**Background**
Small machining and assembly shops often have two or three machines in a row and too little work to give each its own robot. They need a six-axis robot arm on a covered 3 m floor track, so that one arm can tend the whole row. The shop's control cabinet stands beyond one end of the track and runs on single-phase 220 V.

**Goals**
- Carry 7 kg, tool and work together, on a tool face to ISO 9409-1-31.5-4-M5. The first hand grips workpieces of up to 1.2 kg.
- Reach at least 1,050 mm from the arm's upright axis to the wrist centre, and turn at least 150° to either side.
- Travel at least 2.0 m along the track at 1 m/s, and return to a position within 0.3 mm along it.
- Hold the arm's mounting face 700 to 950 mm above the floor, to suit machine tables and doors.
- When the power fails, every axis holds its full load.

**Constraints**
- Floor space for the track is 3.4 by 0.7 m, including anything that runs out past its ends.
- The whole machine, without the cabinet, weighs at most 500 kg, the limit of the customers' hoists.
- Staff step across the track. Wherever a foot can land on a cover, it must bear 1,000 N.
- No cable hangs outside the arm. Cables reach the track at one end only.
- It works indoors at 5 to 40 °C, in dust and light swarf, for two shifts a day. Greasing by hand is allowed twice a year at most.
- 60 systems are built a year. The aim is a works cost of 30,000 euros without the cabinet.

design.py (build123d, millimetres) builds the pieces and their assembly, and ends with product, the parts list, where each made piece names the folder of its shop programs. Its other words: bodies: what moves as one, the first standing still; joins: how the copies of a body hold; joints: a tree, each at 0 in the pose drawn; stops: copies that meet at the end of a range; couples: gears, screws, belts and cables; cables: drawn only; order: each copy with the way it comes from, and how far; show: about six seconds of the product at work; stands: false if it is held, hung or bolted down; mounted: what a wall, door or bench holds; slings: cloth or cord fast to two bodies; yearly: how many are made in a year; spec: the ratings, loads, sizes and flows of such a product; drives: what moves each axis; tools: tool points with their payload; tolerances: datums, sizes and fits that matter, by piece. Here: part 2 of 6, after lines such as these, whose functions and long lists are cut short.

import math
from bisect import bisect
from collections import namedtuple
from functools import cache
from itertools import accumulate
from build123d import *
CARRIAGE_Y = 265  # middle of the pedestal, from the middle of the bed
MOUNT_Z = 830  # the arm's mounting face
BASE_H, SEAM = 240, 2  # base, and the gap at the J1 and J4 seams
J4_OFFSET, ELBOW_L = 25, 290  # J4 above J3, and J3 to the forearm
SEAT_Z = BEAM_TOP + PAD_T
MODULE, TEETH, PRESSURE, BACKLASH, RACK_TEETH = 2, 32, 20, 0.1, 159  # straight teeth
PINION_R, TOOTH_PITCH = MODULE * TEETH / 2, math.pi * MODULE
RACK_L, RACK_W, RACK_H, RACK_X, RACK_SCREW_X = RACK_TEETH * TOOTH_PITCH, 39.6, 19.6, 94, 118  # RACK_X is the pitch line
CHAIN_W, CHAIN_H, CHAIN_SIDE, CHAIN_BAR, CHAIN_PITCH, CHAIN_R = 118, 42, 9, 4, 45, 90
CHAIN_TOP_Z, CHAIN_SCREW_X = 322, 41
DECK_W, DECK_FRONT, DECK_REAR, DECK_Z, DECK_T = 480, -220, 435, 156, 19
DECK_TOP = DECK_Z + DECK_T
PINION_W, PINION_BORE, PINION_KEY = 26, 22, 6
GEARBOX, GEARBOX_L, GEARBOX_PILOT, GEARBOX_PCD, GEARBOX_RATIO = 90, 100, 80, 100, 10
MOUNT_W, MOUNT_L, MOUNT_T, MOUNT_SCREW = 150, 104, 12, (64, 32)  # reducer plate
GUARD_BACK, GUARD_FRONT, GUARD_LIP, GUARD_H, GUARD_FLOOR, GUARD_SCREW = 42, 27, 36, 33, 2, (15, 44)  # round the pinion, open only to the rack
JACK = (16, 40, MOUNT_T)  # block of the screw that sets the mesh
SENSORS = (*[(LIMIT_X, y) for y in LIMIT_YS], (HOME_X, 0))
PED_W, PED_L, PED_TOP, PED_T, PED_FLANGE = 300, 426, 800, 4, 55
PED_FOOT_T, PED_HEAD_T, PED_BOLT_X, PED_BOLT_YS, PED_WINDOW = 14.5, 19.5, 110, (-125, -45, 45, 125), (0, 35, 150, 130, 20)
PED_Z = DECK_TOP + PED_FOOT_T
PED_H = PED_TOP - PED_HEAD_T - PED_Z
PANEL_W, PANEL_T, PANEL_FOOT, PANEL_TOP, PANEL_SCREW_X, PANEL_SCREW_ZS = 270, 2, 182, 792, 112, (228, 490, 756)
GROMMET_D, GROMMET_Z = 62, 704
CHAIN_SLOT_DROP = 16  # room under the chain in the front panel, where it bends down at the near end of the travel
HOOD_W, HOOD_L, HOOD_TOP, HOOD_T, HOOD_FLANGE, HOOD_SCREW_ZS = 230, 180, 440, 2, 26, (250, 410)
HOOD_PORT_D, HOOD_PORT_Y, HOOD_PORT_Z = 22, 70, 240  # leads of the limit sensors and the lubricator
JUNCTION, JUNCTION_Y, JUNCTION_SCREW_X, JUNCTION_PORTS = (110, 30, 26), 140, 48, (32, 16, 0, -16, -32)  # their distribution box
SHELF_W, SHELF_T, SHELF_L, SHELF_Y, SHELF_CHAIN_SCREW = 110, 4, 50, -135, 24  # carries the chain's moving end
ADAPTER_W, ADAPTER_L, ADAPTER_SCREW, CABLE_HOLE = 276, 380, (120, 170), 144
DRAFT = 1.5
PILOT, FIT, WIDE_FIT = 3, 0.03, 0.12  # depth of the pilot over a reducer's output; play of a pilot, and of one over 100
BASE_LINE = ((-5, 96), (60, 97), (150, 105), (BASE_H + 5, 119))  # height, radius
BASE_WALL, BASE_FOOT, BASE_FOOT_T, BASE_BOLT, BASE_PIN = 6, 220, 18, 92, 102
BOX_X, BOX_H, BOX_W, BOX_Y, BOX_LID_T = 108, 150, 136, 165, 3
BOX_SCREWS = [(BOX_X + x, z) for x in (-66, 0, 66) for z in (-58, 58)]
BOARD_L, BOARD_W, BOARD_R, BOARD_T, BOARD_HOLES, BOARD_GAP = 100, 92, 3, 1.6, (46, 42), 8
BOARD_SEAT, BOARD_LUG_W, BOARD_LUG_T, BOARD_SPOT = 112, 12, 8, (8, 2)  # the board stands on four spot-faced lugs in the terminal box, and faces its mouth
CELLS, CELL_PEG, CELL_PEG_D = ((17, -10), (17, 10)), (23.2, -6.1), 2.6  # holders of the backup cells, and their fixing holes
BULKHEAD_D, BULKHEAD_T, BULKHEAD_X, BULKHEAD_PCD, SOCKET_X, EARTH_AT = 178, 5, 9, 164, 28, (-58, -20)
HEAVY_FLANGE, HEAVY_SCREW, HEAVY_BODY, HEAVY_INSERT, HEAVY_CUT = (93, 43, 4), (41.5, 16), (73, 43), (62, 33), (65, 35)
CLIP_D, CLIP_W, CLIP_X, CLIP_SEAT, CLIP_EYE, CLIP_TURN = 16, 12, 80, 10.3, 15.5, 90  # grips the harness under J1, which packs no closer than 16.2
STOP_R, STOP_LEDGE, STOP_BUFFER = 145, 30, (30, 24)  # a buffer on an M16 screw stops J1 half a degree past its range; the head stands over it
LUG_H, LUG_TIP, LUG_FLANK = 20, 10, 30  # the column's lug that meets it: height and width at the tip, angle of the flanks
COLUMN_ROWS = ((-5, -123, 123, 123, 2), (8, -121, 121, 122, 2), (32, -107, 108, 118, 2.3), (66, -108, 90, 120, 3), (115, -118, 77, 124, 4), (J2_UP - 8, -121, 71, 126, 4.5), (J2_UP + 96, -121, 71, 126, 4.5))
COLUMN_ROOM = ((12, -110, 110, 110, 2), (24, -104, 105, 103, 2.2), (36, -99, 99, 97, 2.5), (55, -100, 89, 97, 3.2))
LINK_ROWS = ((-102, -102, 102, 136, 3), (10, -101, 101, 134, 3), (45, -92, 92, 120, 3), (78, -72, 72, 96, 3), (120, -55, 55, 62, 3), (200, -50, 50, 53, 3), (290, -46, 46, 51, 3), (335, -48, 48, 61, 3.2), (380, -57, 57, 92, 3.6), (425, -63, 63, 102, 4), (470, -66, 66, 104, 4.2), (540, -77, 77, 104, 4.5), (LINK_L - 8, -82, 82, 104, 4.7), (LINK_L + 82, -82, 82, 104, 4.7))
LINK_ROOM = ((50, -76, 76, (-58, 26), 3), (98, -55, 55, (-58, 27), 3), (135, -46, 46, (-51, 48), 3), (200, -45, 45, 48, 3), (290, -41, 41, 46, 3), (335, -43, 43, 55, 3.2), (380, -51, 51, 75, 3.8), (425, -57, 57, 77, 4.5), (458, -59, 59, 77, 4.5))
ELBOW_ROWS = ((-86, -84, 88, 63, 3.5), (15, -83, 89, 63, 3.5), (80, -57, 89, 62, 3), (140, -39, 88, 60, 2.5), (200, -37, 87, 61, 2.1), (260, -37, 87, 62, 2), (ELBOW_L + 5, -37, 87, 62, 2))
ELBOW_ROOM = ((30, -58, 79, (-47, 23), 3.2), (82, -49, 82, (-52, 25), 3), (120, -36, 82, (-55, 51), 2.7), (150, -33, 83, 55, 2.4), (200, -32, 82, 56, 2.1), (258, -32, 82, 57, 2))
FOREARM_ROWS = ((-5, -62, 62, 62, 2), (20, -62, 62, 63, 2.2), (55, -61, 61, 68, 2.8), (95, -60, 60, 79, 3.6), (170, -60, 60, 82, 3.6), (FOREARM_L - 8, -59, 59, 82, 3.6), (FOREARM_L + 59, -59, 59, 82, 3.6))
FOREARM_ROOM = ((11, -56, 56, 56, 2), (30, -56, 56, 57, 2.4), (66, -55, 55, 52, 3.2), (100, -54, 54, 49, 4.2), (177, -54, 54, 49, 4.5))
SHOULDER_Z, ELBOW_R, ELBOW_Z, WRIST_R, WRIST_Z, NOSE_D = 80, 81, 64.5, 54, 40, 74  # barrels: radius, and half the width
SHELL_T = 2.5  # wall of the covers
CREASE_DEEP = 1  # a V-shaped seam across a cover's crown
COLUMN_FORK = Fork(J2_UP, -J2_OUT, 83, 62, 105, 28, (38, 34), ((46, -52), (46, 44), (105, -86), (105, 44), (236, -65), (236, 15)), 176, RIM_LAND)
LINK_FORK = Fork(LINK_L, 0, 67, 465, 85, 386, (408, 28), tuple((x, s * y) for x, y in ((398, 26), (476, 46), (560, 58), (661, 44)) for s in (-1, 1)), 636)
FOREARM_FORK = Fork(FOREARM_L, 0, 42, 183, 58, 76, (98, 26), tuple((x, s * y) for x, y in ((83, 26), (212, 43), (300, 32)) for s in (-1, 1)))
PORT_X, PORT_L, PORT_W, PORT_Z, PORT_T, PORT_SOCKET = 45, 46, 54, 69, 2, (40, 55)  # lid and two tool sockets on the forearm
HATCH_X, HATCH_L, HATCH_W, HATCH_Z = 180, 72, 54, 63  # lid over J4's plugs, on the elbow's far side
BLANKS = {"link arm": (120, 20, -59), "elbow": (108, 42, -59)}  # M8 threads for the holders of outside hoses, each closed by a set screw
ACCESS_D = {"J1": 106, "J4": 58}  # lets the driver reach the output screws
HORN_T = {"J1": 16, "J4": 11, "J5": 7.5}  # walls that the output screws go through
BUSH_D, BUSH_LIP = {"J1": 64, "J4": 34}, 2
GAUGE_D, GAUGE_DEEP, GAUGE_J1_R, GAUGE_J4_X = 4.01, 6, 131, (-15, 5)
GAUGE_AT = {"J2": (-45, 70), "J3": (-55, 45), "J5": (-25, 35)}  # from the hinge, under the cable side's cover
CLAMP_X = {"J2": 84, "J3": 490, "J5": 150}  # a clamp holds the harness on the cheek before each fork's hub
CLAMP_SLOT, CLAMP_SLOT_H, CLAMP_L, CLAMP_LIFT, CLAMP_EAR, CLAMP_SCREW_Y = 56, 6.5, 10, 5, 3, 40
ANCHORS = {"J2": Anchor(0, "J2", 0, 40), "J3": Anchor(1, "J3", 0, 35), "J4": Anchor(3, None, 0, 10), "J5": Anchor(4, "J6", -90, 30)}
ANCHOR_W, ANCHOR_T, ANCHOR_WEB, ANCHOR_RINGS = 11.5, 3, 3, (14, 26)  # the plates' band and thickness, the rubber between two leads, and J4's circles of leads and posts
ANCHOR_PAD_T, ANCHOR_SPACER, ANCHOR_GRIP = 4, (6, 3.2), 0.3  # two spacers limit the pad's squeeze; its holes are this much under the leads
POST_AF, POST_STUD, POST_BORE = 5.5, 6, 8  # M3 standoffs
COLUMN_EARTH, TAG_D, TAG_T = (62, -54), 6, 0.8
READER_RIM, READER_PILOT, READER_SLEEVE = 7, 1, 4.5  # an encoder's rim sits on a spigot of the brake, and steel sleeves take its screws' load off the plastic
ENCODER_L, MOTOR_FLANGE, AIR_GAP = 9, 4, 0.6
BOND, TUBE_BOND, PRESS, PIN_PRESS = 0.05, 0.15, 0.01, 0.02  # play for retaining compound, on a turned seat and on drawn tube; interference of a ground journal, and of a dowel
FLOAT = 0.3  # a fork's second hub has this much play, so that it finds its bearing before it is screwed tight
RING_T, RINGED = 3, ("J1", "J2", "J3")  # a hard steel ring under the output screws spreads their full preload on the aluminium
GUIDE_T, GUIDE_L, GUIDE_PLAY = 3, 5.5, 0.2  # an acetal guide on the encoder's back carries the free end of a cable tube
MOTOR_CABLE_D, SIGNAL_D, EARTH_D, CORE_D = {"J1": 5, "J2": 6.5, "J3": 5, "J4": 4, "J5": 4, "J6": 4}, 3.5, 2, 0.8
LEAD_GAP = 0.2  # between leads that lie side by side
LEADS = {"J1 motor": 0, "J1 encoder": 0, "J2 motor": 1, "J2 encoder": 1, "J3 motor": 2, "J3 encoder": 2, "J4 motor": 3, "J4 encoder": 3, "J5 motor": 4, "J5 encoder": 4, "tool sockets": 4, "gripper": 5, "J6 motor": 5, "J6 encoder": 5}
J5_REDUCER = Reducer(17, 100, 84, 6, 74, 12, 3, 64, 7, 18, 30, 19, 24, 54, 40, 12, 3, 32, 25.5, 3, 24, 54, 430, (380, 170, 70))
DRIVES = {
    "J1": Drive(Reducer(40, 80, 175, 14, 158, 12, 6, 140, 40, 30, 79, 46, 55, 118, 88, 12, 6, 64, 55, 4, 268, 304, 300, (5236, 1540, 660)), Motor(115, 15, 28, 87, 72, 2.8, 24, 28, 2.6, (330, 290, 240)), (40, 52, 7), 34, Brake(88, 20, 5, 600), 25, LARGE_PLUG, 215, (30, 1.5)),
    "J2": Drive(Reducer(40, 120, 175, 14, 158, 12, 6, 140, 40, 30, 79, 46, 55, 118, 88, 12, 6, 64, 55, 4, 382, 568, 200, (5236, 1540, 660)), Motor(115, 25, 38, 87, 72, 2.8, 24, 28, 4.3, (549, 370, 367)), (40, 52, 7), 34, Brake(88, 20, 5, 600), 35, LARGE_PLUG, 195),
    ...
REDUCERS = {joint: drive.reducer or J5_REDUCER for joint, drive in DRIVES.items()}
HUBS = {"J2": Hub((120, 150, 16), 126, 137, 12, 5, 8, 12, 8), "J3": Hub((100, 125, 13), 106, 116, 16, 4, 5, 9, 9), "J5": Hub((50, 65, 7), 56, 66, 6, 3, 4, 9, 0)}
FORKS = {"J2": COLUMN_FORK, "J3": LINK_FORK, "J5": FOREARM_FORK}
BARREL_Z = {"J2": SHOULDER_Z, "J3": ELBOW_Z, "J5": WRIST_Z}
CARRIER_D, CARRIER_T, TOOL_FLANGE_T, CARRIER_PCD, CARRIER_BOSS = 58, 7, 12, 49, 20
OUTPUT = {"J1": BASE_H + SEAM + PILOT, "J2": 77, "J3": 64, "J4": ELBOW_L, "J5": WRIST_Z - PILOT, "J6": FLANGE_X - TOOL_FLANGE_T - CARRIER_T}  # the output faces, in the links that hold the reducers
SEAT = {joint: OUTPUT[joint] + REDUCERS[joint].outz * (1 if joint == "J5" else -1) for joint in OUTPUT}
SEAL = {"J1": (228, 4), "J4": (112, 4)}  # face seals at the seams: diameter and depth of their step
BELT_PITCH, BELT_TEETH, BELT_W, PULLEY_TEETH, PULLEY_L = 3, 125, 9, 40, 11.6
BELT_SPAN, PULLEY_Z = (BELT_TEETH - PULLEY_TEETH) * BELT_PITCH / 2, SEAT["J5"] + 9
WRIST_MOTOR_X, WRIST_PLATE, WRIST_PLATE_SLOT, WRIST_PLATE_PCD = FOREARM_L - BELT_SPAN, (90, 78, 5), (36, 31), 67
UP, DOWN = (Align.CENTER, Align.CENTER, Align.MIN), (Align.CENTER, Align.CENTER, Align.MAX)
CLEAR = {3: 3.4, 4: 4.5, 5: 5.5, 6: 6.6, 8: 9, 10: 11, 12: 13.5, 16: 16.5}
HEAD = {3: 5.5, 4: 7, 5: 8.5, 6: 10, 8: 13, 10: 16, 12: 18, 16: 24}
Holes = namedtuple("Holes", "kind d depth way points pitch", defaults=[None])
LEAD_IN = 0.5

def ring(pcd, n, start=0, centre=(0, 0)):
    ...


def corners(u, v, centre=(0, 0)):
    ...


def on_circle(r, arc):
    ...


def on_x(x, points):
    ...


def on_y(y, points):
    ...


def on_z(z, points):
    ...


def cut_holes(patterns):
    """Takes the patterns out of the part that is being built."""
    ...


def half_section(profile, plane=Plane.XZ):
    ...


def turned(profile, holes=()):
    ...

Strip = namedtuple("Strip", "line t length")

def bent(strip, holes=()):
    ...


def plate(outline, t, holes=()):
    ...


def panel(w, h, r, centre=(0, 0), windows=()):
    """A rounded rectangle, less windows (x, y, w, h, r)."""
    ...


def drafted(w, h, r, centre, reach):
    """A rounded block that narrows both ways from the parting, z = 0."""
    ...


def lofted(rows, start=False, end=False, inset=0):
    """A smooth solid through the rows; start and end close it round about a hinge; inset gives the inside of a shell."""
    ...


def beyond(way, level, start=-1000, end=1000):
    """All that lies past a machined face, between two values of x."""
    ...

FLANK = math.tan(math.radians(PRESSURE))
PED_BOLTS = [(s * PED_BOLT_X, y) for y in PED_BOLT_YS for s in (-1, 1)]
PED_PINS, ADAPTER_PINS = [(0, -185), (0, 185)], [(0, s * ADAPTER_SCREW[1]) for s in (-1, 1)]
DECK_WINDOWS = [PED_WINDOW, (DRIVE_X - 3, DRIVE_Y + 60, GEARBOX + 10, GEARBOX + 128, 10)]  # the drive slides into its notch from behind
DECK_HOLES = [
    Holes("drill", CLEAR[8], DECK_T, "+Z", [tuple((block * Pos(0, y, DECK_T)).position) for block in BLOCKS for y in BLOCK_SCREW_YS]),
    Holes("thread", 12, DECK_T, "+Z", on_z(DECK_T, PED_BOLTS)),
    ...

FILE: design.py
def make_carriage_plate():
    return plate(panel(DECK_W, DECK_REAR - DECK_FRONT, 6, (0, (DECK_FRONT + DECK_REAR) / 2), DECK_WINDOWS), DECK_T, DECK_HOLES)


MOUNT_HOLES = [
    Holes("thread", 8, MOUNT_T, "+Z", on_z(MOUNT_T, corners(*MOUNT_SCREW))),
    Holes("drill", CLEAR[6], MOUNT_T, "+Z", on_z(MOUNT_T, ring(GEARBOX_PCD, 4, 45))),
    Holes("seat", GEARBOX_PILOT + FIT, MOUNT_T, "-Z", [(0, 0, 0)]),
    Holes("sink", 11, 6.5, "-Z", on_z(0, ring(GEARBOX_PCD, 4, 45))),
    Holes("thread", 4, MOUNT_T, "+Z", on_z(MOUNT_T, corners(*GUARD_SCREW))),
]


def make_reducer_plate():
    return plate(panel(MOUNT_W, MOUNT_L, 6), MOUNT_T, MOUNT_HOLES)


PINION_Z = SEAT_Z + RACK_H / 2
GUARD_Z = DECK_Z - MOUNT_T - GUARD_H
GUARD_HOLES = [
    Holes("pocket", 2 * (PINION_R + MODULE) + 3, GUARD_H - GUARD_FLOOR, "+Z", [(0, 0, GUARD_H)]),
    Holes("drill", CLEAR[4], GUARD_H, "-Z", on_z(0, corners(*GUARD_SCREW))),
    Holes("sink", 8, 4.5, "-Z", on_z(0, corners(*GUARD_SCREW))),
    Holes("thread", 12, MOUNT_L / 2 - PINION_R, "+Y", [(0, MOUNT_L / 2, PINION_Z - GUARD_Z)], 1),  # grease comes in here, and wipes onto the teeth
]


def guard_outline():
    return panel(GUARD_BACK + GUARD_LIP, MOUNT_L, 3, ((GUARD_LIP - GUARD_BACK) / 2, 0))


def make_pinion_guard():
    """Its floor runs on under the rack's teeth."""
    with BuildPart() as guard:
        extrude(guard_outline(), GUARD_H)
        with Locations((GUARD_FRONT, 0, GUARD_FLOOR)):
            Box(GUARD_LIP, MOUNT_L, GUARD_H, align=(Align.MIN, Align.CENTER, Align.MIN), mode=Mode.SUBTRACT)
        cut_holes(GUARD_HOLES)
    return guard.part


JACK_HOLES = [Holes("thread", 6, JACK[2], "+Z", [(0, s * 13, JACK[2]) for s in (-1, 1)]), Holes("thread", 6, JACK[0], "-X", [(-JACK[0] / 2, 0, JACK[2] / 2)])]


def make_jack_block():
    with BuildPart() as block:
        Box(*JACK, align=UP)
        cut_holes(JACK_HOLES)
    return block.part


PINION_SINK, PINION_KEY_TOP = 7, PINION_BORE / 2 + 2.8
PINION_BLANK = [(15, -PINION_W / 2), (PINION_R + MODULE, -PINION_W / 2), (PINION_R + MODULE, PINION_W / 2), (PINION_BORE / 2, PINION_W / 2, 0.5), (PINION_BORE / 2, PINION_SINK - PINION_W / 2), (15, PINION_SINK - PINION_W / 2)]


def make_pinion():
    """A tooth points along +x."""
    base, tip, root = PINION_R / math.hypot(1, FLANK), PINION_R + MODULE, PINION_R - 1.25 * MODULE

    def flank(r, side, turn):
        roll = math.sqrt(max(r / base, 1) ** 2 - 1)
        a = turn + side * ((TOOTH_PITCH / 2 - BACKLASH) / (2 * PINION_R) + FLANK - math.atan(FLANK) - roll + math.atan(roll))
        return r * math.cos(a), r * math.sin(a)

    radii = [root + (tip - root) * k / 4 for k in range(5)]
    with BuildSketch(Plane.XY.offset(-PINION_W / 2)) as teeth:
        with BuildLine():
            for k in range(TEETH):
                turn, after = (math.radians(360 * j / TEETH) for j in (k, k + 1))
                Spline(*[flank(r, -1, turn) for r in radii])
                RadiusArc(flank(tip, -1, turn), flank(tip, 1, turn), -tip)
                Spline(*[flank(r, 1, turn) for r in radii[::-1]])
                RadiusArc(flank(root, 1, turn), flank(root, -1, after), -root)
        make_face()
    with BuildPart() as pinion:
        extrude(teeth.sketch, PINION_W, dir=(0, 0, 1))
        revolve(half_section([(0, PINION_W / 2), (0, -PINION_W / 2), (15, -PINION_W / 2), (15, PINION_SINK - PINION_W / 2), (PINION_BORE / 2, PINION_SINK - PINION_W / 2), (PINION_BORE / 2, PINION_W / 2 - 0.5), (PINION_BORE / 2 + 0.5, PINION_W / 2)]), Axis.Z, mode=Mode.SUBTRACT)
        Box(PINION_KEY_TOP, PINION_KEY, PINION_W, align=(Align.MIN, Align.CENTER, Align.CENTER), mode=Mode.SUBTRACT)
    return pinion.part


# ================================================================ pedestal
WALL_X, WALL_Y = (PED_W - PED_T) / 2, (PED_L - PED_T) / 2
WALL = Strip([(PED_W / 2 - PED_FLANGE, -WALL_Y), (WALL_X, -WALL_Y), (WALL_X, WALL_Y), (PED_W / 2 - PED_FLANGE, WALL_Y)], PED_T, PED_H)
HOOD_SCREW_X = (HOOD_W + HOOD_FLANGE) / 2
WALL_HOLES = [Holes("thread", 4, PED_T, way, [(x, z - PED_Z - PED_H / 2, s * PED_L / 2) for x, zs in ((PANEL_SCREW_X, PANEL_SCREW_ZS), (HOOD_SCREW_X, HOOD_SCREW_ZS)) for z in zs]) for s, way in ((1, "+Z"), (-1, "-Z"))]


def make_pedestal_wall():
    """Its y stands upright in the pedestal."""
    return bent(WALL, WALL_HOLES)


PED_FOOT_HOLES = [
    Holes("drill", CLEAR[12], PED_FOOT_T, "+Z", on_z(PED_FOOT_T, PED_BOLTS)),
    Holes("thread", 5, PED_FOOT_T, "+Z", [(s * CHAIN_SCREW_X, SHELF_Y + SHELF_L - 14, PED_FOOT_T) for s in (-1, 1)]),
    Holes("drill", 26, PED_FOOT_T, "+Z", on_z(PED_FOOT_T, SENSORS[2:])),
    Holes("ream", 10.03, PED_FOOT_T, "+Z", on_z(PED_FOOT_T, PED_PINS)),
    Holes("thread", 4, PED_FOOT_T, "+Z", [(s * JUNCTION_SCREW_X, JUNCTION_Y, PED_FOOT_T) for s in (-1, 1)]),
]


def make_pedestal_foot():
    return plate(panel(PED_W, PED_L, 2 * PED_T, windows=[PED_WINDOW]), PED_FOOT_T, PED_FOOT_HOLES)


PED_HEAD_HOLES = [
    Holes("thread", 10, PED_HEAD_T, "+Z", on_z(PED_HEAD_T, corners(*ADAPTER_SCREW))),
    Holes("drill", 24, PED_HEAD_T, "+Z", on_z(PED_HEAD_T, PED_BOLTS + [(s * CHAIN_SCREW_X, SHELF_Y - SHELF_CHAIN_SCREW) for s in (-1, 1)])),  # a driver's way to the pedestal's and the chain's screws
    *[Holes("ream", 8 + fit, PED_HEAD_T, "+Z", [(*at, PED_HEAD_T)]) for at, fit in zip(ADAPTER_PINS, (-PIN_PRESS, FIT))],
]


def make_pedestal_head():
    return plate(panel(PED_W, PED_L, 2 * PED_T, windows=[(0, 0, 150, 280, 20)]), PED_HEAD_T, PED_HEAD_HOLES)


FRONT_HOLES = [Holes("drill", CLEAR[5], PANEL_T, "+Z", [(s * PANEL_SCREW_X, z, PANEL_T) for z in PANEL_SCREW_ZS for s in (-1, 1)]), Holes("drill", GROMMET_D - 8, PANEL_T, "+Z", [(0, GROMMET_Z, PANEL_T)])]
REAR_HOLES = [Holes("drill", CLEAR[5], PANEL_T, "+Z", [p for p in FRONT_HOLES[0].points if p[1] > HOOD_TOP])]


def make_front_panel():
    slot = (0, CHAIN_TOP_Z - CHAIN_SLOT_DROP / 2, CHAIN_W + 8, CHAIN_H + 10 + CHAIN_SLOT_DROP, 4)
    return plate(panel(PANEL_W, PANEL_TOP - PANEL_FOOT, 4, (0, (PANEL_TOP + PANEL_FOOT) / 2), [slot]), PANEL_T, FRONT_HOLES)


def make_rear_panel():
    return plate(panel(PANEL_W, PANEL_TOP - HOOD_TOP - 1, 4, (0, (PANEL_TOP + HOOD_TOP + 1) / 2)), PANEL_T, REAR_HOLES)


HOOD_H = HOOD_TOP - HOOD_T - DECK_TOP - 1
HOOD_Z = HOOD_TOP - HOOD_T - HOOD_H / 2
HOOD = Strip([(s * x, z) for s, way in ((-1, 1), (1, -1)) for x, z in ((HOOD_W / 2 + HOOD_FLANGE, HOOD_T / 2), ((HOOD_W - HOOD_T) / 2, HOOD_T / 2), ((HOOD_W - HOOD_T) / 2, HOOD_L - HOOD_T / 2))[::way]], HOOD_T, HOOD_H)
HOOD_HOLES = [
    Holes("drill", CLEAR[5], HOOD_T, "+Z", [(s * HOOD_SCREW_X, z - HOOD_Z, HOOD_T) for z in HOOD_SCREW_ZS for s in (-1, 1)]),
    Holes("drill", HOOD_PORT_D, HOOD_T, "+X", [(HOOD_W / 2, HOOD_PORT_Z - HOOD_Z, HOOD_PORT_Y)]),
]


def make_motor_hood():
    """Its y stands upright behind the pedestal."""
    return bent(HOOD, HOOD_HOLES)


def make_hood_lid():
    return plate(panel(HOOD_W, HOOD_L, 2 * HOOD_T), HOOD_T)


SHELF_H = CHAIN_TOP_Z - CHAIN_H / 2 - PED_Z
SHELF = Strip([(SHELF_L, SHELF_T / 2), (0, SHELF_T / 2), (0, SHELF_H - SHELF_T / 2), (-SHELF_L, SHELF_H - SHELF_T / 2)], SHELF_T, SHELF_W)
CHAIN_END_Y = CARRIAGE_Y + SHELF_Y - 12
SHELF_HOLES = [
    Holes("drill", CLEAR[5], SHELF_T, "+Z", [(SHELF_L - 14, s * CHAIN_SCREW_X, SHELF_T) for s in (-1, 1)]),
    Holes("thread", 4, SHELF_T, "+Z", [(-SHELF_CHAIN_SCREW, s * CHAIN_SCREW_X, SHELF_H) for s in (-1, 1)]),
]


def make_chain_shelf():
    return bent(SHELF, SHELF_HOLES)


ADAPTER_T = MOUNT_Z - PED_TOP
ADAPTER_HOLES = [
    Holes("drill", CLEAR[10], ADAPTER_T, "+Z", on_z(ADAPTER_T, corners(*ADAPTER_SCREW))),
    Holes("thread", 10, ADAPTER_T, "+Z", on_z(ADAPTER_T, corners(BASE_BOLT, BASE_BOLT))),
    *[Holes("pin", 8 + fit, 14, "+Z", [(0, y, ADAPTER_T)]) for y, fit in ((-BASE_PIN, -PIN_PRESS), (BASE_PIN, FIT))],
    Holes("pocket", CABLE_HOLE, ADAPTER_T, "+Z", [(0, 0, ADAPTER_T)]),
    Holes("ream", 8 + FIT, ADAPTER_T, "+Z", on_z(ADAPTER_T, ADAPTER_PINS)),
]


def make_adapter_plate():
    return plate(panel(ADAPTER_W, ADAPTER_L, 8), ADAPTER_T, ADAPTER_HOLES)


# ================================================================ castings of the arm
# skin: the outside; rooms: what the cores leave hollow; faces: (side, level, start) of the machined faces; holes: seats and holes.
Casting = namedtuple("Casting", "skin rooms faces holes fork", defaults=[None])


def machined(casting):
    with BuildPart() as link:
        add(casting.skin)
        for room in casting.rooms:
            add(room, mode=Mode.SUBTRACT)
        if casting.fork:
            add(fork_gap(casting.fork), mode=Mode.SUBTRACT)
        for face in casting.faces:
            add(beyond(*face), mode=Mode.SUBTRACT)
        cut_holes(casting.holes)
    return link.part


def fork_gap(fork):
    """The room between the cheeks; its floor has draft and round corners."""
    rise = fork.gap * math.tan(math.radians(DRAFT))
    with BuildPart() as gap:
        with BuildSketch(Plane.XZ) as outline:
            Polygon((fork.floor, 0), (fork.floor + rise, -fork.gap), (fork.x + 200, -fork.gap), (fork.x + 200, fork.gap), (fork.floor + rise, fork.gap), align=None)
            fillet(outline.vertices().group_by(Axis.X)[1], 5)
        extrude(amount=200, both=True)
    return gap.part


def window_outline(joint, rim=0):
    fork = FORKS[joint]
    (start, half), end = fork.window, fork.x - hub_od(HUBS[joint]) / 2 - 8
    return panel(end - start + 2 * rim, 2 * (half + rim), 12, ((start + end) / 2, fork.y / 2))


def fork_window(joint, side):
    """The cable way in a cheek, open under its cover."""
    fork = FORKS[joint]
    with BuildPart() as window:
        extrude(Plane.XY.offset(side * (fork.gap + 6)) * window_outline(joint), fork.seat - fork.gap - 3, dir=(0, 0, side))
    return window.part


def fork_faces(fork):
    return [("+Z", fork.seat, fork.start), ("-Z", -fork.seat, fork.start)]


def cover_threads(fork):
    return [Holes("tap", 3, 6.5, way, on_z(s * fork.seat, fork.screws)) for s, way in ((1, "+Z"), (-1, "-Z"))]


def clamp_threads(joint):
    fork = FORKS[joint]
    return Holes("tap", 3, 6.5, "-Z", [(CLAMP_X[joint], fork.y / 2 + s * CLAMP_SCREW_Y, -fork.seat) for s in (-1, 1)])


def play(d):
    return FIT if d <= 100 else WIDE_FIT


def spigot(d):
    """The radius of a spigot that slides into a bore of d."""
    return (d - play(d)) / 2


def cheek_gauge(joint):
    fork, (x, y) = FORKS[joint], GAUGE_AT[joint]
    return Holes("ream", GAUGE_D, fork.seat - fork.gap, "-Z", [(fork.x + x, fork.y + y, -fork.seat)])


def barrel_gauge(joint):
    return Holes("pin", GAUGE_D, GAUGE_DEEP, "-Z", [(*GAUGE_AT[joint], -BARREL_Z[joint])])


def blank_holes(link):
    x, y, z = BLANKS[link]
    return [Holes("sink", 11, 6, "-Z", [(x, y, z - 6)]), Holes("thread", 8, 9, "-Z", [(x, y, z)])]


def output_pin_at(reducer, turn=0):
    """A dowel stands between the output's first two screws; an output without a pilot has a second one opposite."""
    return ring(reducer.opcd, 1 if reducer.pilot else 2, turn + 180 / reducer.on)


def ring_width(reducer):
    return CLEAR[reducer.om] + 7


def hub_od(hub):
    return hub.pcd + 2 * hub.m


def hub_seat(joint, side):
    """Recess, bore and threads for the hub that goes through a cheek."""
    fork, hub, way = FORKS[joint], HUBS[joint], "+Z" if side > 0 else "-Z"
    level = fork.gap + hub.wall
    return [
        Holes("pocket", hub_od(hub) + 3, fork.seat - level, way, [(fork.x, fork.y, side * fork.seat)]),
        Holes("seat", hub.spigot, hub.wall, way, [(fork.x, fork.y, side * level)]),
        Holes("thread", hub.m, hub.wall, way, on_z(side * level, ring(hub.pcd, hub.n, 180 / hub.n, (fork.x, fork.y)))),
    ]


def cartridge_seat(joint, face, wall, mouth=None, centre=(0, 0), kind="thread"):
    """Mouth, bore and threads for a joint's cartridge; face is where the mouth begins."""
    drive, level = DRIVES[joint], SEAT[joint] - MOTOR_FLANGE
    way, on = ("+Z", on_z) if joint in HUBS else ("+X", on_x)
    return [
        *([Holes("pocket", mouth or drive.reducer.od + 3, face - level, way, on(face, [centre]))] if face > level else []),
        Holes("seat", drive.pilot, wall, way, on(level, [centre])),
        Holes(kind, drive.reducer.m, wall if kind == "thread" else 10, way, on(level, ring(drive.reducer.pcd, drive.reducer.n, 0, centre))),
    ]


def bearing_seat(joint):
    (_, od, width), z = HUBS[joint].bearing, BARREL_Z[joint]
    return [Holes("seat", od + BOND, width, "-Z", [(0, 0, -z)]), Holes("pocket", od - 4, 3, "-Z", [(0, 0, width - z)])]


def output_seat(joint):
    """Pilot, cable bush, screw holes and dowel hole in the wall that a J1 or J4 output turns."""
    reducer, t, pilot = REDUCERS[joint], HORN_T[joint], REDUCERS[joint].pilot
    return [
        *[Holes("seat", reducer.outd + play(reducer.outd), pilot, "-X", [(0, 0, 0)])] * bool(pilot),
        Holes("seat", BUSH_D[joint], t - pilot, "-X", [(pilot, 0, 0)]),
        Holes("drill", CLEAR[reducer.om], t - pilot, "-X", on_x(pilot, ring(reducer.opcd, reducer.on))),
        Holes("ream", reducer.om + FIT, t - pilot, "-X", on_x(pilot, output_pin_at(reducer, -90))),
        Holes("back", reducer.opcd + (ring_width(reducer) if joint in RINGED else HEAD[reducer.om]) + 2, 4, "-X", [(t, 0, 0)]),  # the face under the screws' heads
    ]


def along_x(d, x0, x1, y=0):
    return Solid.make_cylinder(d / 2, x1 - x0, Plane((x0, y, 0), z_dir=(1, 0, 0)))


def barrel(r, z0, z1, edge):
    """A drum about z with draft from the parting and round edges."""
    lean = math.tan(math.radians(DRAFT))
    with BuildPart() as solid:
        with BuildSketch(Plane.XZ) as outline:
            Polygon((0, z0), (r + z0 * lean, z0), (r, 0), (r - z1 * lean, z1), (0, z1), align=None)
            fillet([v for v in outline.vertices() if v.X > 1 and abs(v.Y) > 1], edge)
        revolve(axis=Axis.Z)
    return solid.part


def base_barrel(inset, x0, x1):
    with BuildPart() as solid:
        with BuildSketch() as outline:
            with BuildLine():
                side = Spline(*[(x, r - inset) for x, r in BASE_LINE])
                Polyline(side @ 1, (BASE_LINE[-1][0], 0), (BASE_LINE[0][0], 0), side @ 0)
            make_face()
            with Locations((x0, 0)):
                Rectangle(x1 - x0, 300, align=(Align.MIN, Align.MIN), mode=Mode.INTERSECT)
            if inset:
                fillet(outline.vertices().filter_by_position(Axis.Y, 1, 300), 5)
        revolve(axis=Axis.X)
    return solid.part


BOARD_POSTS = corners(*BOARD_HOLES, (BOX_X, 0))


@cache
def base_casting():
    lean, half, deck = math.tan(math.radians(DRAFT)), BASE_FOOT / 2, SEAT["J1"] - MOTOR_FLANGE - 14
    with BuildPart() as foot:
        with BuildSketch(Plane.YZ.offset(-5)) as outline:
            Polygon((half + 3, 0), (half, half), (-half, half), (-half - 3, 0), (-half, -half), (half, -half), align=None)
            fillet([v for v in outline.vertices() if abs(v.Y) > 1], 18)
        extrude(amount=40)
        add(drafted(60, 300, 10, (BASE_FOOT_T + half * lean - 30, 0), 130), mode=Mode.INTERSECT)
    with BuildPart() as skin:
        add(base_barrel(0, -4, BASE_H + 5))
        add(foot.part)
        add(drafted(BOX_H + 4, 130, 8, (BOX_X, BOX_Y - 52), BOX_W / 2))  # terminal box
        add(drafted(STOP_LEDGE + 8, 60, 6, (BASE_H + 4 - STOP_LEDGE / 2, STOP_R - 13), 22))  # ledge of the J1 stop
        extrude(panel(28, 24, 6, (BASE_H - 2, 0)), GAUGE_J1_R + 7, taper=DRAFT)  # boss of the mastering hole
    with BuildPart() as box_room:
        extrude(Plane.XZ.offset(-BOX_Y - 5) * panel(BOX_H - 36, BOX_W - 36, 12, (BOX_X, 0)), 100)
        extrude(Plane.XZ.offset(-BOX_Y + 10) * panel(BOX_H - 12, BOX_W - 12, 6, (BOX_X, 0)), 90)
        with BuildSketch(Plane.XZ.offset(-BOARD_SEAT - BOARD_SPOT[1])):  # the board's lugs, on the side walls
            with Locations(*[(x, 1.5 * z) for x, z in BOARD_POSTS]):
                SlotCenterToCenter(BOARD_HOLES[1], BOARD_LUG_W, rotation=90)
        extrude(amount=BOARD_SPOT[1] + BOARD_LUG_T, mode=Mode.SUBTRACT)
    bolts = corners(BASE_BOLT, BASE_BOLT)
    holes = [
        Holes("pocket", SEAL["J1"][0], SEAL["J1"][1], "+X", [(BASE_H, 0, 0)]),
        *cartridge_seat("J1", BASE_H - SEAL["J1"][1], 14, 212),
        Holes("thread", 16, STOP_LEDGE, "+X", [(BASE_H, STOP_R, 0)]),
        Holes("back", 17.5, 4, "-X", on_x(BASE_FOOT_T - 1, bolts)),
        Holes("drill", CLEAR[10], BASE_FOOT_T, "-X", on_x(0, bolts)),
        Holes("pin", 8.03, 12, "-X", on_x(0, [(0, -BASE_PIN), (0, BASE_PIN)])),
        Holes("pocket", BULKHEAD_D + 1, BULKHEAD_X, "-X", [(0, 0, 0)]),
        Holes("pocket", BULKHEAD_PCD - 14, BASE_FOOT_T - BULKHEAD_X, "-X", [(BULKHEAD_X, 0, 0)]),
        Holes("thread", 4, BASE_FOOT_T - BULKHEAD_X, "-X", on_x(BULKHEAD_X, ring(BULKHEAD_PCD, 4, 45))),
        Holes("thread", 4, 10, "+Y", on_y(BOX_Y, BOX_SCREWS)),
        Holes("sink", *BOARD_SPOT, "+Y", on_y(BOARD_SEAT + BOARD_SPOT[1], BOARD_POSTS)),
        Holes("thread", 3, BOARD_LUG_T, "+Y", on_y(BOARD_SEAT, BOARD_POSTS)),
        Holes("drill", 16, BASE_FOOT_T + 4, "-X", on_x(0, ring(REDUCERS["J1"].pcd, 4))),  # let a fixture's screws reach the deck
        Holes("pin", GAUGE_D, GAUGE_DEEP, "+X", [(BASE_H, 0, GAUGE_J1_R)]),
    ]
    return Casting(skin.part, [base_barrel(BASE_WALL, BASE_FOOT_T, deck), box_room.part], [("-X", 0), ("+X", BASE_H), ("+Y", BOX_Y)], holes)


COLUMN_EARTH_HOLE = Holes("tap", 3, 6.5, "-Z", on_z(-COLUMN_FORK.seat, [COLUMN_EARTH]))

@cache
def column_casting():
    fork, reducer = COLUMN_FORK, REDUCERS["J1"]
    tip, length = -STOP_R - 1, 44
    with BuildPart() as lug:
        with BuildSketch(Plane.YZ.offset(-4.9)):
            root = LUG_TIP / 2 + length * math.tan(math.radians(LUG_FLANK))
            Polygon((tip, -LUG_TIP / 2), (tip + length, -root), (tip + length, root), (tip, LUG_TIP / 2), align=None)
        extrude(amount=3 * LUG_H)
        with BuildSketch() as ramp:
            Polygon((-10, tip), (LUG_H, tip), (2 * LUG_H + 4, tip + length + 4), (-10, tip + length + 4), align=None)
            fillet(ramp.vertices().sort_by_distance((LUG_H, tip, 0))[0], 4)
        extrude(amount=length, both=True, taper=DRAFT, mode=Mode.INTERSECT)
    with BuildPart() as skin:
        add(lofted(COLUMN_ROWS, end=True))
        add(lug.part)
    with BuildPart() as room:
        add(lofted(COLUMN_ROOM))
        add(along_x(reducer.outd + 6, 0, HORN_T["J1"] + 1.5), mode=Mode.SUBTRACT)
        add(along_x(ACCESS_D["J1"], 40, fork.floor + 6))
    holes = [*output_seat("J1"), *hub_seat("J2", 1), *hub_seat("J2", -1), *cover_threads(fork), clamp_threads("J2"), COLUMN_EARTH_HOLE]
    holes += [cheek_gauge("J2"), Holes("ream", GAUGE_D, LUG_H + 10, "-X", [(0, -GAUGE_J1_R, 0)])]
    return Casting(skin.part, [room.part, fork_window("J2", 1), fork_window("J2", -1)], [("-X", 0), *fork_faces(fork)], holes, fork)


@cache
def link_casting():
    fork, deck, floor = LINK_FORK, SEAT["J2"] - MOTOR_FLANGE - 14, HUBS["J2"].bearing[2] + 3 - SHOULDER_Z
    with BuildPart() as room:
        add(barrel(94, floor, deck, 6))
        add(lofted(LINK_ROOM))
    with BuildPart() as skin:
        add(lofted(LINK_ROWS, start=True, end=True))
    holes = [*cartridge_seat("J2", SHOULDER_Z, 15), *bearing_seat("J2"), *hub_seat("J3", 1), *hub_seat("J3", -1), *cover_threads(fork), clamp_threads("J3"), barrel_gauge("J2"), cheek_gauge("J3"), *blank_holes("link arm")]
    faces = [("+Z", SHOULDER_Z, -150, 150), ("-Z", -SHOULDER_Z, -150, 150), *fork_faces(fork)]
    return Casting(skin.part, [room.part, fork_window("J3", 1), fork_window("J3", -1)], faces, holes, fork)


HATCH_SCREWS = corners(HATCH_L / 2 - 5, HATCH_W / 2 - 5, (HATCH_X, J4_OFFSET))
HATCH_WINDOW = (52, 38, 8, (HATCH_X, J4_OFFSET))


@cache
def elbow_casting():
    deck, floor, face, centre = SEAT["J3"] - MOTOR_FLANGE - 10, HUBS["J3"].bearing[2] + 3 - ELBOW_Z, ELBOW_L - SEAM, (J4_OFFSET, 0)
    with BuildPart() as skin:
        add(lofted(ELBOW_ROWS, start=True))
        add(barrel(ELBOW_R + 1, -ELBOW_Z - 2.5, ELBOW_Z + 2.5, 2))
        extrude(panel(HATCH_L + 4, HATCH_W + 4, 7, (HATCH_X, J4_OFFSET)), HATCH_Z + 2, taper=DRAFT)  # pad of the lid
    with BuildPart() as room:
        add(barrel(ELBOW_R - 6, floor, deck, 5))
        add(lofted(ELBOW_ROOM))
    with BuildPart() as hatch:
        extrude(Plane.XY.offset(HATCH_Z + 3) * panel(*HATCH_WINDOW), -30)
    holes = [
        *cartridge_seat("J3", ELBOW_Z, 11),
        *bearing_seat("J3"),
        Holes("pocket", SEAL["J4"][0], SEAL["J4"][1], "+X", on_x(face, [centre])),
        *cartridge_seat("J4", face - SEAL["J4"][1], SEAT["J4"] - MOTOR_FLANGE - ELBOW_ROOM[-1][0], centre=centre),
        barrel_gauge("J3"),
        Holes("pin", GAUGE_D, GAUGE_DEEP + 1, "+Z", [(ELBOW_L + GAUGE_J4_X[0], J4_OFFSET, ELBOW_ROWS[-1][3] + 1)]),
        Holes("tap", 3, 7, "+Z", on_z(HATCH_Z, HATCH_SCREWS)),
        *blank_holes("elbow"),
    ]
    faces = [("+Z", ELBOW_Z, -96, 96), ("-Z", -ELBOW_Z, -96, 96), ("+X", face), ("+Z", HATCH_Z, HATCH_X - HATCH_L, HATCH_X + HATCH_L)]
    return Casting(skin.part, [room.part, hatch.part], faces, holes)


PORT_SCREWS = corners(PORT_L / 2 - 5, PORT_W / 2 - 5, (PORT_X, 0))
PORT_SOCKETS = [(PORT_X, s * PORT_SOCKET[0]) for s in (-1, 1)]
PORT_WINDOW = (24, 30, 6, (PORT_X, 0))


@cache
def forearm_casting():
    fork, reducer = FOREARM_FORK, J5_REDUCER
    level = SEAT["J5"] - reducer.ft
    with BuildPart() as skin:
        add(lofted(FOREARM_ROWS, end=True))
        extrude(panel(PORT_L + 4, PORT_W + 4, 7, (PORT_X, 0)), PORT_Z + 2, dir=(0, 0, -1), taper=DRAFT)  # pad of the socket lid
        with Locations(*on_z(0, PORT_SOCKETS)):
            Cone(12, 13.5, PORT_SOCKET[1] + 2, align=DOWN)
    with BuildPart() as room:
        add(lofted(FOREARM_ROOM))
        add(along_x(REDUCERS["J4"].outd + 2, 0, HORN_T["J4"] + 1.5), mode=Mode.SUBTRACT)
        with Locations(*on_z(16 - PORT_SOCKET[1], PORT_SOCKETS)):
            Cylinder(12, 30, align=DOWN, mode=Mode.SUBTRACT)
        add(along_x(ACCESS_D["J4"], fork.floor - 20, fork.floor + 5))
    with BuildPart() as port:
        extrude(Plane.XY.offset(-PORT_Z - 3) * panel(*PORT_WINDOW), 30)
    holes = [
        *output_seat("J4"),
        Holes("pocket", reducer.od + 3, fork.seat - level, "+Z", [(fork.x, 0, fork.seat)]),
        Holes("seat", reducer.body + FIT, level - fork.gap, "+Z", [(fork.x, 0, level)]),
        Holes("thread", reducer.m, level - fork.gap, "+Z", on_z(level, ring(reducer.pcd, reducer.n, 0, (fork.x, 0)))),
        Holes("pocket", DRIVES["J5"].pilot + 4, 20, "+Z", [(WRIST_MOTOR_X, 0, fork.seat)]),
        Holes("tap", 4, 7, "+Z", on_z(fork.seat, corners(*WRIST_PLATE_SLOT, (WRIST_MOTOR_X, 0)))),
        *hub_seat("J5", -1),
        *cover_threads(fork),
        clamp_threads("J5"),
        cheek_gauge("J5"),
        Holes("pin", GAUGE_D, GAUGE_DEEP + 1, "+Z", [(GAUGE_J4_X[1], 0, FOREARM_ROWS[0][3] + 1)]),
        Holes("tap", 3, 7.5, "-Z", on_z(-PORT_Z, PORT_SCREWS)),
        Holes("sink", 20, 12, "-Z", on_z(-PORT_SOCKET[1] - 12, PORT_SOCKETS)),
        Holes("thread", 12, 16, "-Z", on_z(-PORT_SOCKET[1], PORT_SOCKETS), 1),
    ]
    faces = [("-X", 0), *fork_faces(fork), ("-Z", -PORT_Z, 10, fork.start)]
    return Casting(skin.part, [room.part, fork_window("J5", -1), port.part], faces, holes, fork)


@cache
def wrist_casting():
    reducer, face, inner = J5_REDUCER, SEAT["J6"] - MOTOR_FLANGE, WRIST_Z - HORN_T["J5"]
    floor = HUBS["J5"].bearing[2] + 3 - WRIST_Z
    with BuildPart() as skin:
        add(barrel(WRIST_R, -WRIST_Z - 2, WRIST_Z + 2, 7))
        add(along_x(NOSE_D, 0, face + 5))
    holes = [
        *cartridge_seat("J6", face, 63, kind="tap"),
        *bearing_seat("J5"),
        Holes("pocket", reducer.opcd + 8, 2, "-Z", [(0, 0, inner - 2)]),
        Holes("seat", reducer.outd + FIT, PILOT, "+Z", [(0, 0, WRIST_Z)]),
        Holes("pocket", reducer.shaft + 4, HORN_T["J5"] - PILOT, "+Z", [(0, 0, WRIST_Z - PILOT)]),
        Holes("drill", CLEAR[reducer.om], HORN_T["J5"], "+Z", on_z(WRIST_Z, ring(reducer.opcd, reducer.on))),
        Holes("ream", reducer.om + FIT, HORN_T["J5"], "+Z", on_z(WRIST_Z, output_pin_at(reducer, -360 / reducer.on))),
        barrel_gauge("J5"),
    ]
    return Casting(skin.part, [barrel(WRIST_R - 6, floor, inner - 2, 4)], [("+Z", WRIST_Z, -60, 60), ("-Z", -WRIST_Z, -60, 60), ("+X", face)], holes)


def make_base():
    return machined(base_casting())


def make_column():
    return machined(column_casting())


def make_link_arm():
    return machined(link_casting())


def make_elbow_housing():
    return machined(elbow_casting())


def make_forearm():
    return machined(forearm_casting())


def make_wrist_body():
    return machined(wrist_casting())


# ================================================================ covers and lids
COVER_SCREW_SEAT = 3
COVER_HOLE_D, COVER_WELL_D = 3.6, 6.2  # the screws' holes are ISO 273 coarse, for a print's scatter over a cover's length


def crown_of(rows, fork, start, inset, sink):
    """The part of a link's skin over a cover's seat; its end wall has draft."""
    x, z, lean = fork.start + 0.3 + inset, fork.seat, math.tan(math.radians(DRAFT))
    with BuildPart() as crown:
        with BuildSketch(Plane.XZ):
            Polygon((x - sink * lean, z - sink), (fork.x + 150, z - sink), (fork.x + 150, z + 50), (x + 50 * lean, z + 50), align=None)
        extrude(amount=200, both=True)
        add(lofted(rows, start, True, inset), mode=Mode.INTERSECT)
    return crown.part


@cache
def cover_form(rows, fork, start=False):
    """A cover's outside with the wells of its screws and its seam, and its hollow with their bosses and holes."""
    flare = 40 * math.tan(math.radians(1))
    with BuildPart() as crown:
        add(crown_of(rows, fork, start, 0, -fork.land))
        if fork.land:
            extrude(crown.faces().filter_by(Plane.XY).sort_by(Axis.Z)[0], fork.land, dir=(0, 0, -1))
        with Locations(*on_z(fork.seat + COVER_SCREW_SEAT, fork.screws)):
            Cone(COVER_WELL_D / 2, COVER_WELL_D / 2 + flare, 40, align=UP, mode=Mode.SUBTRACT)
        if fork.crease:
            with BuildSketch(Plane.XZ):
                with Locations((fork.crease, rows[-1][3] - CREASE_DEEP)):
                    Polygon((0, 0), (3, 3), (-3, 3), align=None)
            extrude(amount=200, both=True, mode=Mode.SUBTRACT)
    with BuildPart() as hollow:
        add(crown_of(rows, fork, start, SHELL_T, 2))
        with Locations(*on_z(fork.seat - 5, fork.screws)):
            Cone(4.7, 4.7 + flare, 40, align=UP, mode=Mode.SUBTRACT)
            Cylinder(COVER_HOLE_D / 2, 5 + COVER_SCREW_SEAT, align=UP)
    return crown.part, hollow.part


def cheek_cover(*form):
    crown, hollow = cover_form(*form)
    with BuildPart() as cover:
        add(crown)
        add(hollow, mode=Mode.SUBTRACT)
    return cover.part


@cache
def make_drive_side_column_cover():
    return cheek_cover(COLUMN_ROWS, COLUMN_FORK)


def make_cable_side_column_cover():
    with BuildPart() as cover:
        add(mirror(make_drive_side_column_cover(), Plane.XZ, mode=Mode.PRIVATE))
    return cover.part


@cache
def make_link_cover():
    return cheek_cover(LINK_ROWS, LINK_FORK, True)


@cache
def make_forearm_cover():
    return cheek_cover(FOREARM_ROWS, FOREARM_FORK)


BOX_LID_HOLES = [Holes("drill", CLEAR[4], BOX_LID_T, "+Z", [(x - BOX_X, z, BOX_LID_T) for x, z in BOX_SCREWS])]


def make_terminal_lid():
    return plate(panel(BOX_H, BOX_W - 2, 6), BOX_LID_T, BOX_LID_HOLES)


BOARD_SCREW_HOLES = [Holes("drill", 3.2, BOARD_T, "+Z", on_z(BOARD_T, corners(*BOARD_HOLES)))]
CELL_HOLES = Holes("drill", CELL_PEG_D, BOARD_T, "+Z", [(u + s * CELL_PEG[0], v + s * CELL_PEG[1], BOARD_T) for u, v in CELLS for s in (-1, 1)])


def make_base_board():
    """Passes each axis its own encoder pair and brake line, and holds the encoders' backup cells"""
    return plate(panel(BOARD_L, BOARD_W, BOARD_R), BOARD_T, [*BOARD_SCREW_HOLES, CELL_HOLES])


BRACKET_T, BRACKET_SCREW_XS, BRACKET_KNEE = 3, (44, 54), (28, 42)  # it leans over the power socket
BRACKET = Strip([(BRACKET_SCREW_XS[1] + 5.5, BRACKET_T / 2), (BRACKET_KNEE[0], BRACKET_T / 2), (BRACKET_T / 2, BRACKET_KNEE[1]), (BRACKET_T / 2, CLIP_X - BULKHEAD_X + 8)], BRACKET_T, 12)
BRACKET_ON_BULKHEAD = Rot(0, 0, CLIP_TURN) * Plane((-CLIP_EYE, -CLIP_SEAT, 0), x_dir=(0, -1, 0), z_dir=(0, 0, -1)).location
BRACKET_HOLES = [
    Holes("drill", CLEAR[4], BRACKET_T, "+Z", [(x, 0, BRACKET_T) for x in BRACKET_SCREW_XS]),
    Holes("thread", 4, BRACKET_T, "-X", [(0, 0, CLIP_X - BULKHEAD_X)]),
]


def make_harness_bracket():
    """Stands on the bulkhead"""
    return bent(BRACKET, BRACKET_HOLES)


BULKHEAD_HOLES = [
    Holes("drill", CLEAR[4], BULKHEAD_T, "+Z", on_z(BULKHEAD_T, ring(BULKHEAD_PCD, 4, 45))),
    Holes("thread", 4, BULKHEAD_T, "+Z", on_z(BULKHEAD_T, [p for s in (-1, 1) for p in corners(*HEAVY_SCREW, (0, s * SOCKET_X))])),
    Holes("thread", 4, BULKHEAD_T, "+Z", on_z(BULKHEAD_T, [EARTH_AT])),
    Holes("thread", 4, BULKHEAD_T, "+Z", [tuple((BRACKET_ON_BULKHEAD * Pos(x, 0, -BULKHEAD_T)).position) for x in BRACKET_SCREW_XS]),
]


def make_bulkhead():
    with BuildSketch() as outline:
        Circle(BULKHEAD_D / 2)
        with Locations((0, -SOCKET_X), (0, SOCKET_X)):
            RectangleRounded(*HEAVY_CUT, 3, mode=Mode.SUBTRACT)
    return plate(outline.sketch, BULKHEAD_T, BULKHEAD_HOLES)


PORT_LID_HOLES = [Holes("drill", CLEAR[3], PORT_T, "+Z", [(x - PORT_X, y, PORT_T) for x, y in PORT_SCREWS])]


def make_socket_lid():
    return plate(panel(PORT_L, PORT_W, 5), PORT_T, PORT_LID_HOLES)


HATCH_LID_HOLES = [Holes("drill", CLEAR[3], PORT_T, "+Z", [(x - HATCH_X, y - J4_OFFSET, PORT_T) for x, y in HATCH_SCREWS])]


def make_elbow_lid():
    return plate(panel(HATCH_L, HATCH_W, 5), PORT_T, HATCH_LID_HOLES)


# ================================================================ turned parts of the joints, all of them
Turned = namedtuple("Turned", "profile holes", defaults=[()])


def brake_screws(drive):
    return ring(drive.brake.od - READER_RIM, 3, 60)


def reader_screws(drive):
    return ring(drive.brake.od - READER_RIM, 3)


def cartridge_screws(reducer):
    return ring(reducer.pcd, 2, 1.5 * 360 / reducer.n)


def lead_d(name):
    return MOTOR_CABLE_D[name[:2]] if "motor" in name else SIGNAL_D


def passing(k):
    """The diameters of the leads that pass the k-th joint."""
    return [lead_d(name) for name, passes in LEADS.items() if passes > k]


def lane(sizes, k, gap=LEAD_GAP):
    """Offset of the k-th of the leads that lie side by side, from the middle outward."""
    inner = sum(d + gap for d in sizes[2 - k % 2 : k : 2])
    return ((sizes[0] + sizes[k]) / 2 + inner + gap) * (1 if k % 2 else -1) if k else 0


def anchor_seat(joint):
    """An anchor's frame in the piece that carries it: z points away from the seat, and x to the middle of the leads."""
    anchor = ANCHORS[joint]
    return Pos(0, 0, DRIVES[anchor.drive].back) * Rot(0, 0, anchor.turn) * Rot(0, 180, 0) if anchor.drive else Pos(0, 0, HORN_T[joint] + BUSH_LIP)


@cache
def anchor_places(joint):
    """Where the leads pass an anchor, and where its posts stand. On a drive they lie in an arc round the brake; its own leads pass straight over their plugs."""
    anchor = ANCHORS[joint]
    sizes = passing(anchor.passed)
    if not anchor.drive:
        return ring(ANCHOR_RINGS[0], len(sizes), -90)[::-1], ring(ANCHOR_RINGS[1], 2)
    drive, own = DRIVES[anchor.drive], anchor.drive == joint
    row = sizes[:1] + sizes[1 + own :]
    inner = min(len(row), 5)
    row[inner:inner] = [ANCHOR_SPACER[0]] * 2
    places = [on_circle(drive.plug_r, -lane(row, k, ANCHOR_WEB)) for k in range(len(row))]
    encoder = (anchor_seat(joint).inverse() * drive.encoder_socket).position
    return places[:1] + [(encoder.X, encoder.Y)] * own + places[1:inner] + places[inner + 2 :], places[inner : inner + 2]


def post_threads(joint):
    return Holes("tap", 3, POST_STUD + 1, "-Z" if ANCHORS[joint].drive else "+Z", [tuple((anchor_seat(joint) * Pos(*at)).position) for at in anchor_places(joint)[1]])


def earth_hole(drive):
    """For the earth core of the motor's cable, beside its lead hole."""
    return Holes("thread", 3, drive.wall - drive.back, "-Z", on_z(drive.back, ring(2 * drive.earth_r, 1, 180 + math.degrees(14 / drive.earth_r))))


def motor_housing(joint):
    """A cup: the reducer's body, the stator and the rear bearing sit in bores that are cut in line; the bearing's bore runs through, and takes the brake's spigot."""
    d = DRIVES[joint]
    reducer, motor = d.reducer, d.motor
    stator, race, pilot = (motor.od + BOND) / 2, (d.bearing[1] + FIT) / 2, spigot(d.pilot)
    can = motor.od / 2 + 4 if motor.od / 2 + 5 < pilot else pilot
    rear = [
        (stator, d.stack), (stator - motor.rim + 0.5, d.stack), (stator - motor.rim + 0.5, d.wall),
        (race, d.wall, 0.4), (race, d.back, 0.4),
    ]
    holes = [
        Holes("thread", 3, d.wall - d.back, "-Z", on_z(d.back, brake_screws(d))),
        Holes("drill", d.plug.shank, d.wall - d.back, "-Z", [(-d.lead_r, 0, d.back)]),
        earth_hole(d),
        *[post_threads(name) for name, anchor in ANCHORS.items() if anchor.drive == joint],
    ]
    if not reducer:
        front = [(d.pilot / 2, d.back, 1), (d.pilot / 2, 0, 0.5), (stator, 0, 0.5)]
        return Turned(front + rear, holes + [Holes("tap", 3, 7, "+Z", on_z(0, ring(WRIST_PLATE_PCD, 4, 45)))])
    step = -reducer.depth - 1
    neck = [(can, d.back, 1), (can, step - 3), (pilot, step - 3, 0.5)] if can < pilot else [(can, d.back, 1)]
    front = [(pilot, -MOTOR_FLANGE), (reducer.od / 2, -MOTOR_FLANGE, 0.5), (reducer.od / 2, 0, 0.5), ((reducer.body + FIT) / 2, 0, 0.5), ((reducer.body + FIT) / 2, step), (stator, step, 0.5)]
    flange = [Holes("drill", CLEAR[reducer.m], MOTOR_FLANGE, "+Z", on_z(0, ring(reducer.pcd, reducer.n))), Holes("thread", 3, MOTOR_FLANGE, "+Z", on_z(0, cartridge_screws(reducer)))]
    return Turned(neck + front + rear, holes + flange)


def rotor_shaft(joint):
    """Carries the rotor ring, the rear bearing, the brake's hub and the encoder's ring."""
    d = DRIVES[joint]
    reducer, seat, journal = d.reducer, (d.motor.bore - BOND) / 2, (d.bearing[0] + PRESS) / 2
    collar, shoulder = max(d.motor.bore, reducer.ind if reducer else 0) / 2 + 2, d.bearing[0] / 2 + 0.9
    rear = [(journal, d.end + 1, 0.4), (journal, d.wall), (shoulder, d.wall), (shoulder, d.rotor_end), (seat, d.rotor_end, 0.5), (seat, d.input - 1), (collar, d.input - 1, 0.3)]
    if not reducer:
        top = PULLEY_Z + PULLEY_L - FOREARM_FORK.seat
        return Turned([(0, d.end + 1), *rear, (collar, d.input + 1, 0.3), (shoulder, d.input + 1), (shoulder, -3), (journal, -3), (journal, top, 0.4), (0, top)])
    pilot = (reducer.ind + FIT) / 2
    front = [(collar, d.input + 3, 0.3), (pilot, d.input + 3, 0.3), (pilot, d.input), (d.bore / 2, d.input)]
    return Turned([(d.bore / 2, d.end + 1), *rear, *front], [Holes("drill", CLEAR[reducer.im], d.input - d.rotor_end, "+Z", on_z(d.input, ring(reducer.ipcd, 6)))])


def flat_spans(joint):
    """Where a rotor shaft has its flats: the shoulder that they end in, and the shaft's end."""
    d, pulley = DRIVES[joint], PULLEY_Z - FOREARM_FORK.seat
    return [(d.back - 0.5, d.end + 1)] + [(pulley, pulley + PULLEY_L)] * (not d.reducer)


def flatted_shaft(joint):
    d = DRIVES[joint]
    with BuildPart() as shaft:
        add(turned(*rotor_shaft(joint)))
        for shoulder, end in flat_spans(joint):
            with Locations(*[(0, s * (d.flats / 2 + 1), (shoulder + end) / 2) for s in (-1, 1)]):
                Box(d.bearing[0], 2, abs(end - shoulder), mode=Mode.SUBTRACT)
    return shaft.part


def jacking_threads(joint):
    """Two screws in them push a hub out of its cheek."""
    hub = HUBS[joint]
    return Holes("thread", hub.m, hub.flange, "+Z", on_z(hub_flange(joint)[1], ring(hub.pcd, 2)))


def hub_flange(joint):
    fork, hub = FORKS[joint], HUBS[joint]
    z = fork.gap + hub.wall
    profile = [(hub_od(hub) / 2, z, 0.5), (hub_od(hub) / 2, z + hub.flange, 0.5)]
    return profile, z + hub.flange, Holes("drill", CLEAR[hub.m], hub.flange, "+Z", on_z(z + hub.flange, ring(hub.pcd, hub.n, 180 / hub.n)))


def output_hub(joint):
    """Ties a reducer's output to the cheek; z counts from the link's middle."""
    hub, reducer, z = HUBS[joint], REDUCERS[joint], OUTPUT[joint]
    flange, top, screws = hub_flange(joint)
    pilot, dish, hole = (reducer.outd + play(reducer.outd)) / 2, hub.spigot / 2 - 6, reducer.shaft / 2 + 2
    profile = [(hole, z), (pilot, z), (pilot, z - PILOT, LEAD_IN), (spigot(hub.spigot), z - PILOT, 0.5), (spigot(hub.spigot), top - hub.flange), *flange, (dish, top, 0.5), (dish, z + hub.web), (hole, z + hub.web)]
    web = [Holes("drill", CLEAR[reducer.om], hub.web, "+Z", on_z(z + hub.web, ring(reducer.opcd, reducer.on))), Holes("ream", reducer.om + FIT, hub.web, "+Z", on_z(z + hub.web, output_pin_at(reducer)))]
    return Turned(profile, [screws, jacking_threads(joint), *web])


def bearing_hub(joint):
    """Carries the second bearing of a fork, whose inner ring floats on it; the cables pass through it."""
    hub, z = HUBS[joint], BARREL_Z[joint]
    flange, top, screws = hub_flange(joint)
    journal, neck, end = (hub.bearing[0] - FIT) / 2, (hub.spigot - FLOAT) / 2, z - hub.bearing[2]
    bore = hub.bearing[0] / 2 - 3.5
    profile = [(bore, end, 1), (journal, end, 0.5), (journal, z + FLOAT), (neck, z + FLOAT, 0.5), (neck, top - hub.flange), *flange, (bore, top, 2)]
    return Turned(profile, [screws, jacking_threads(joint)])


def cable_bush(joint):
    tube, t, low = DRIVES[joint].tube[0], HORN_T[joint], REDUCERS[joint].pilot + 1.5
    r, bore = (BUSH_D[joint] - BOND) / 2, (tube + TUBE_BOND) / 2
    profile = [(bore, low, 0.5), (r, low, 0.5), (r, t), (r + 1.2, t), (r + 1.2, t + BUSH_LIP, 0.3), (bore, t + BUSH_LIP, 0.3)]
    return Turned(profile, [post_threads(joint)] if joint in ANCHORS else [])


def tube_span(joint):
    """Ends of the tube that lines a turning bore, from the reducer's seat."""
    drive = DRIVES[joint]
    return drive.end - GUIDE_L + 0.5, drive.reducer.outz + (CARRIER_T + PILOT if joint == "J6" else HORN_T[joint] - drive.reducer.pilot + 1)
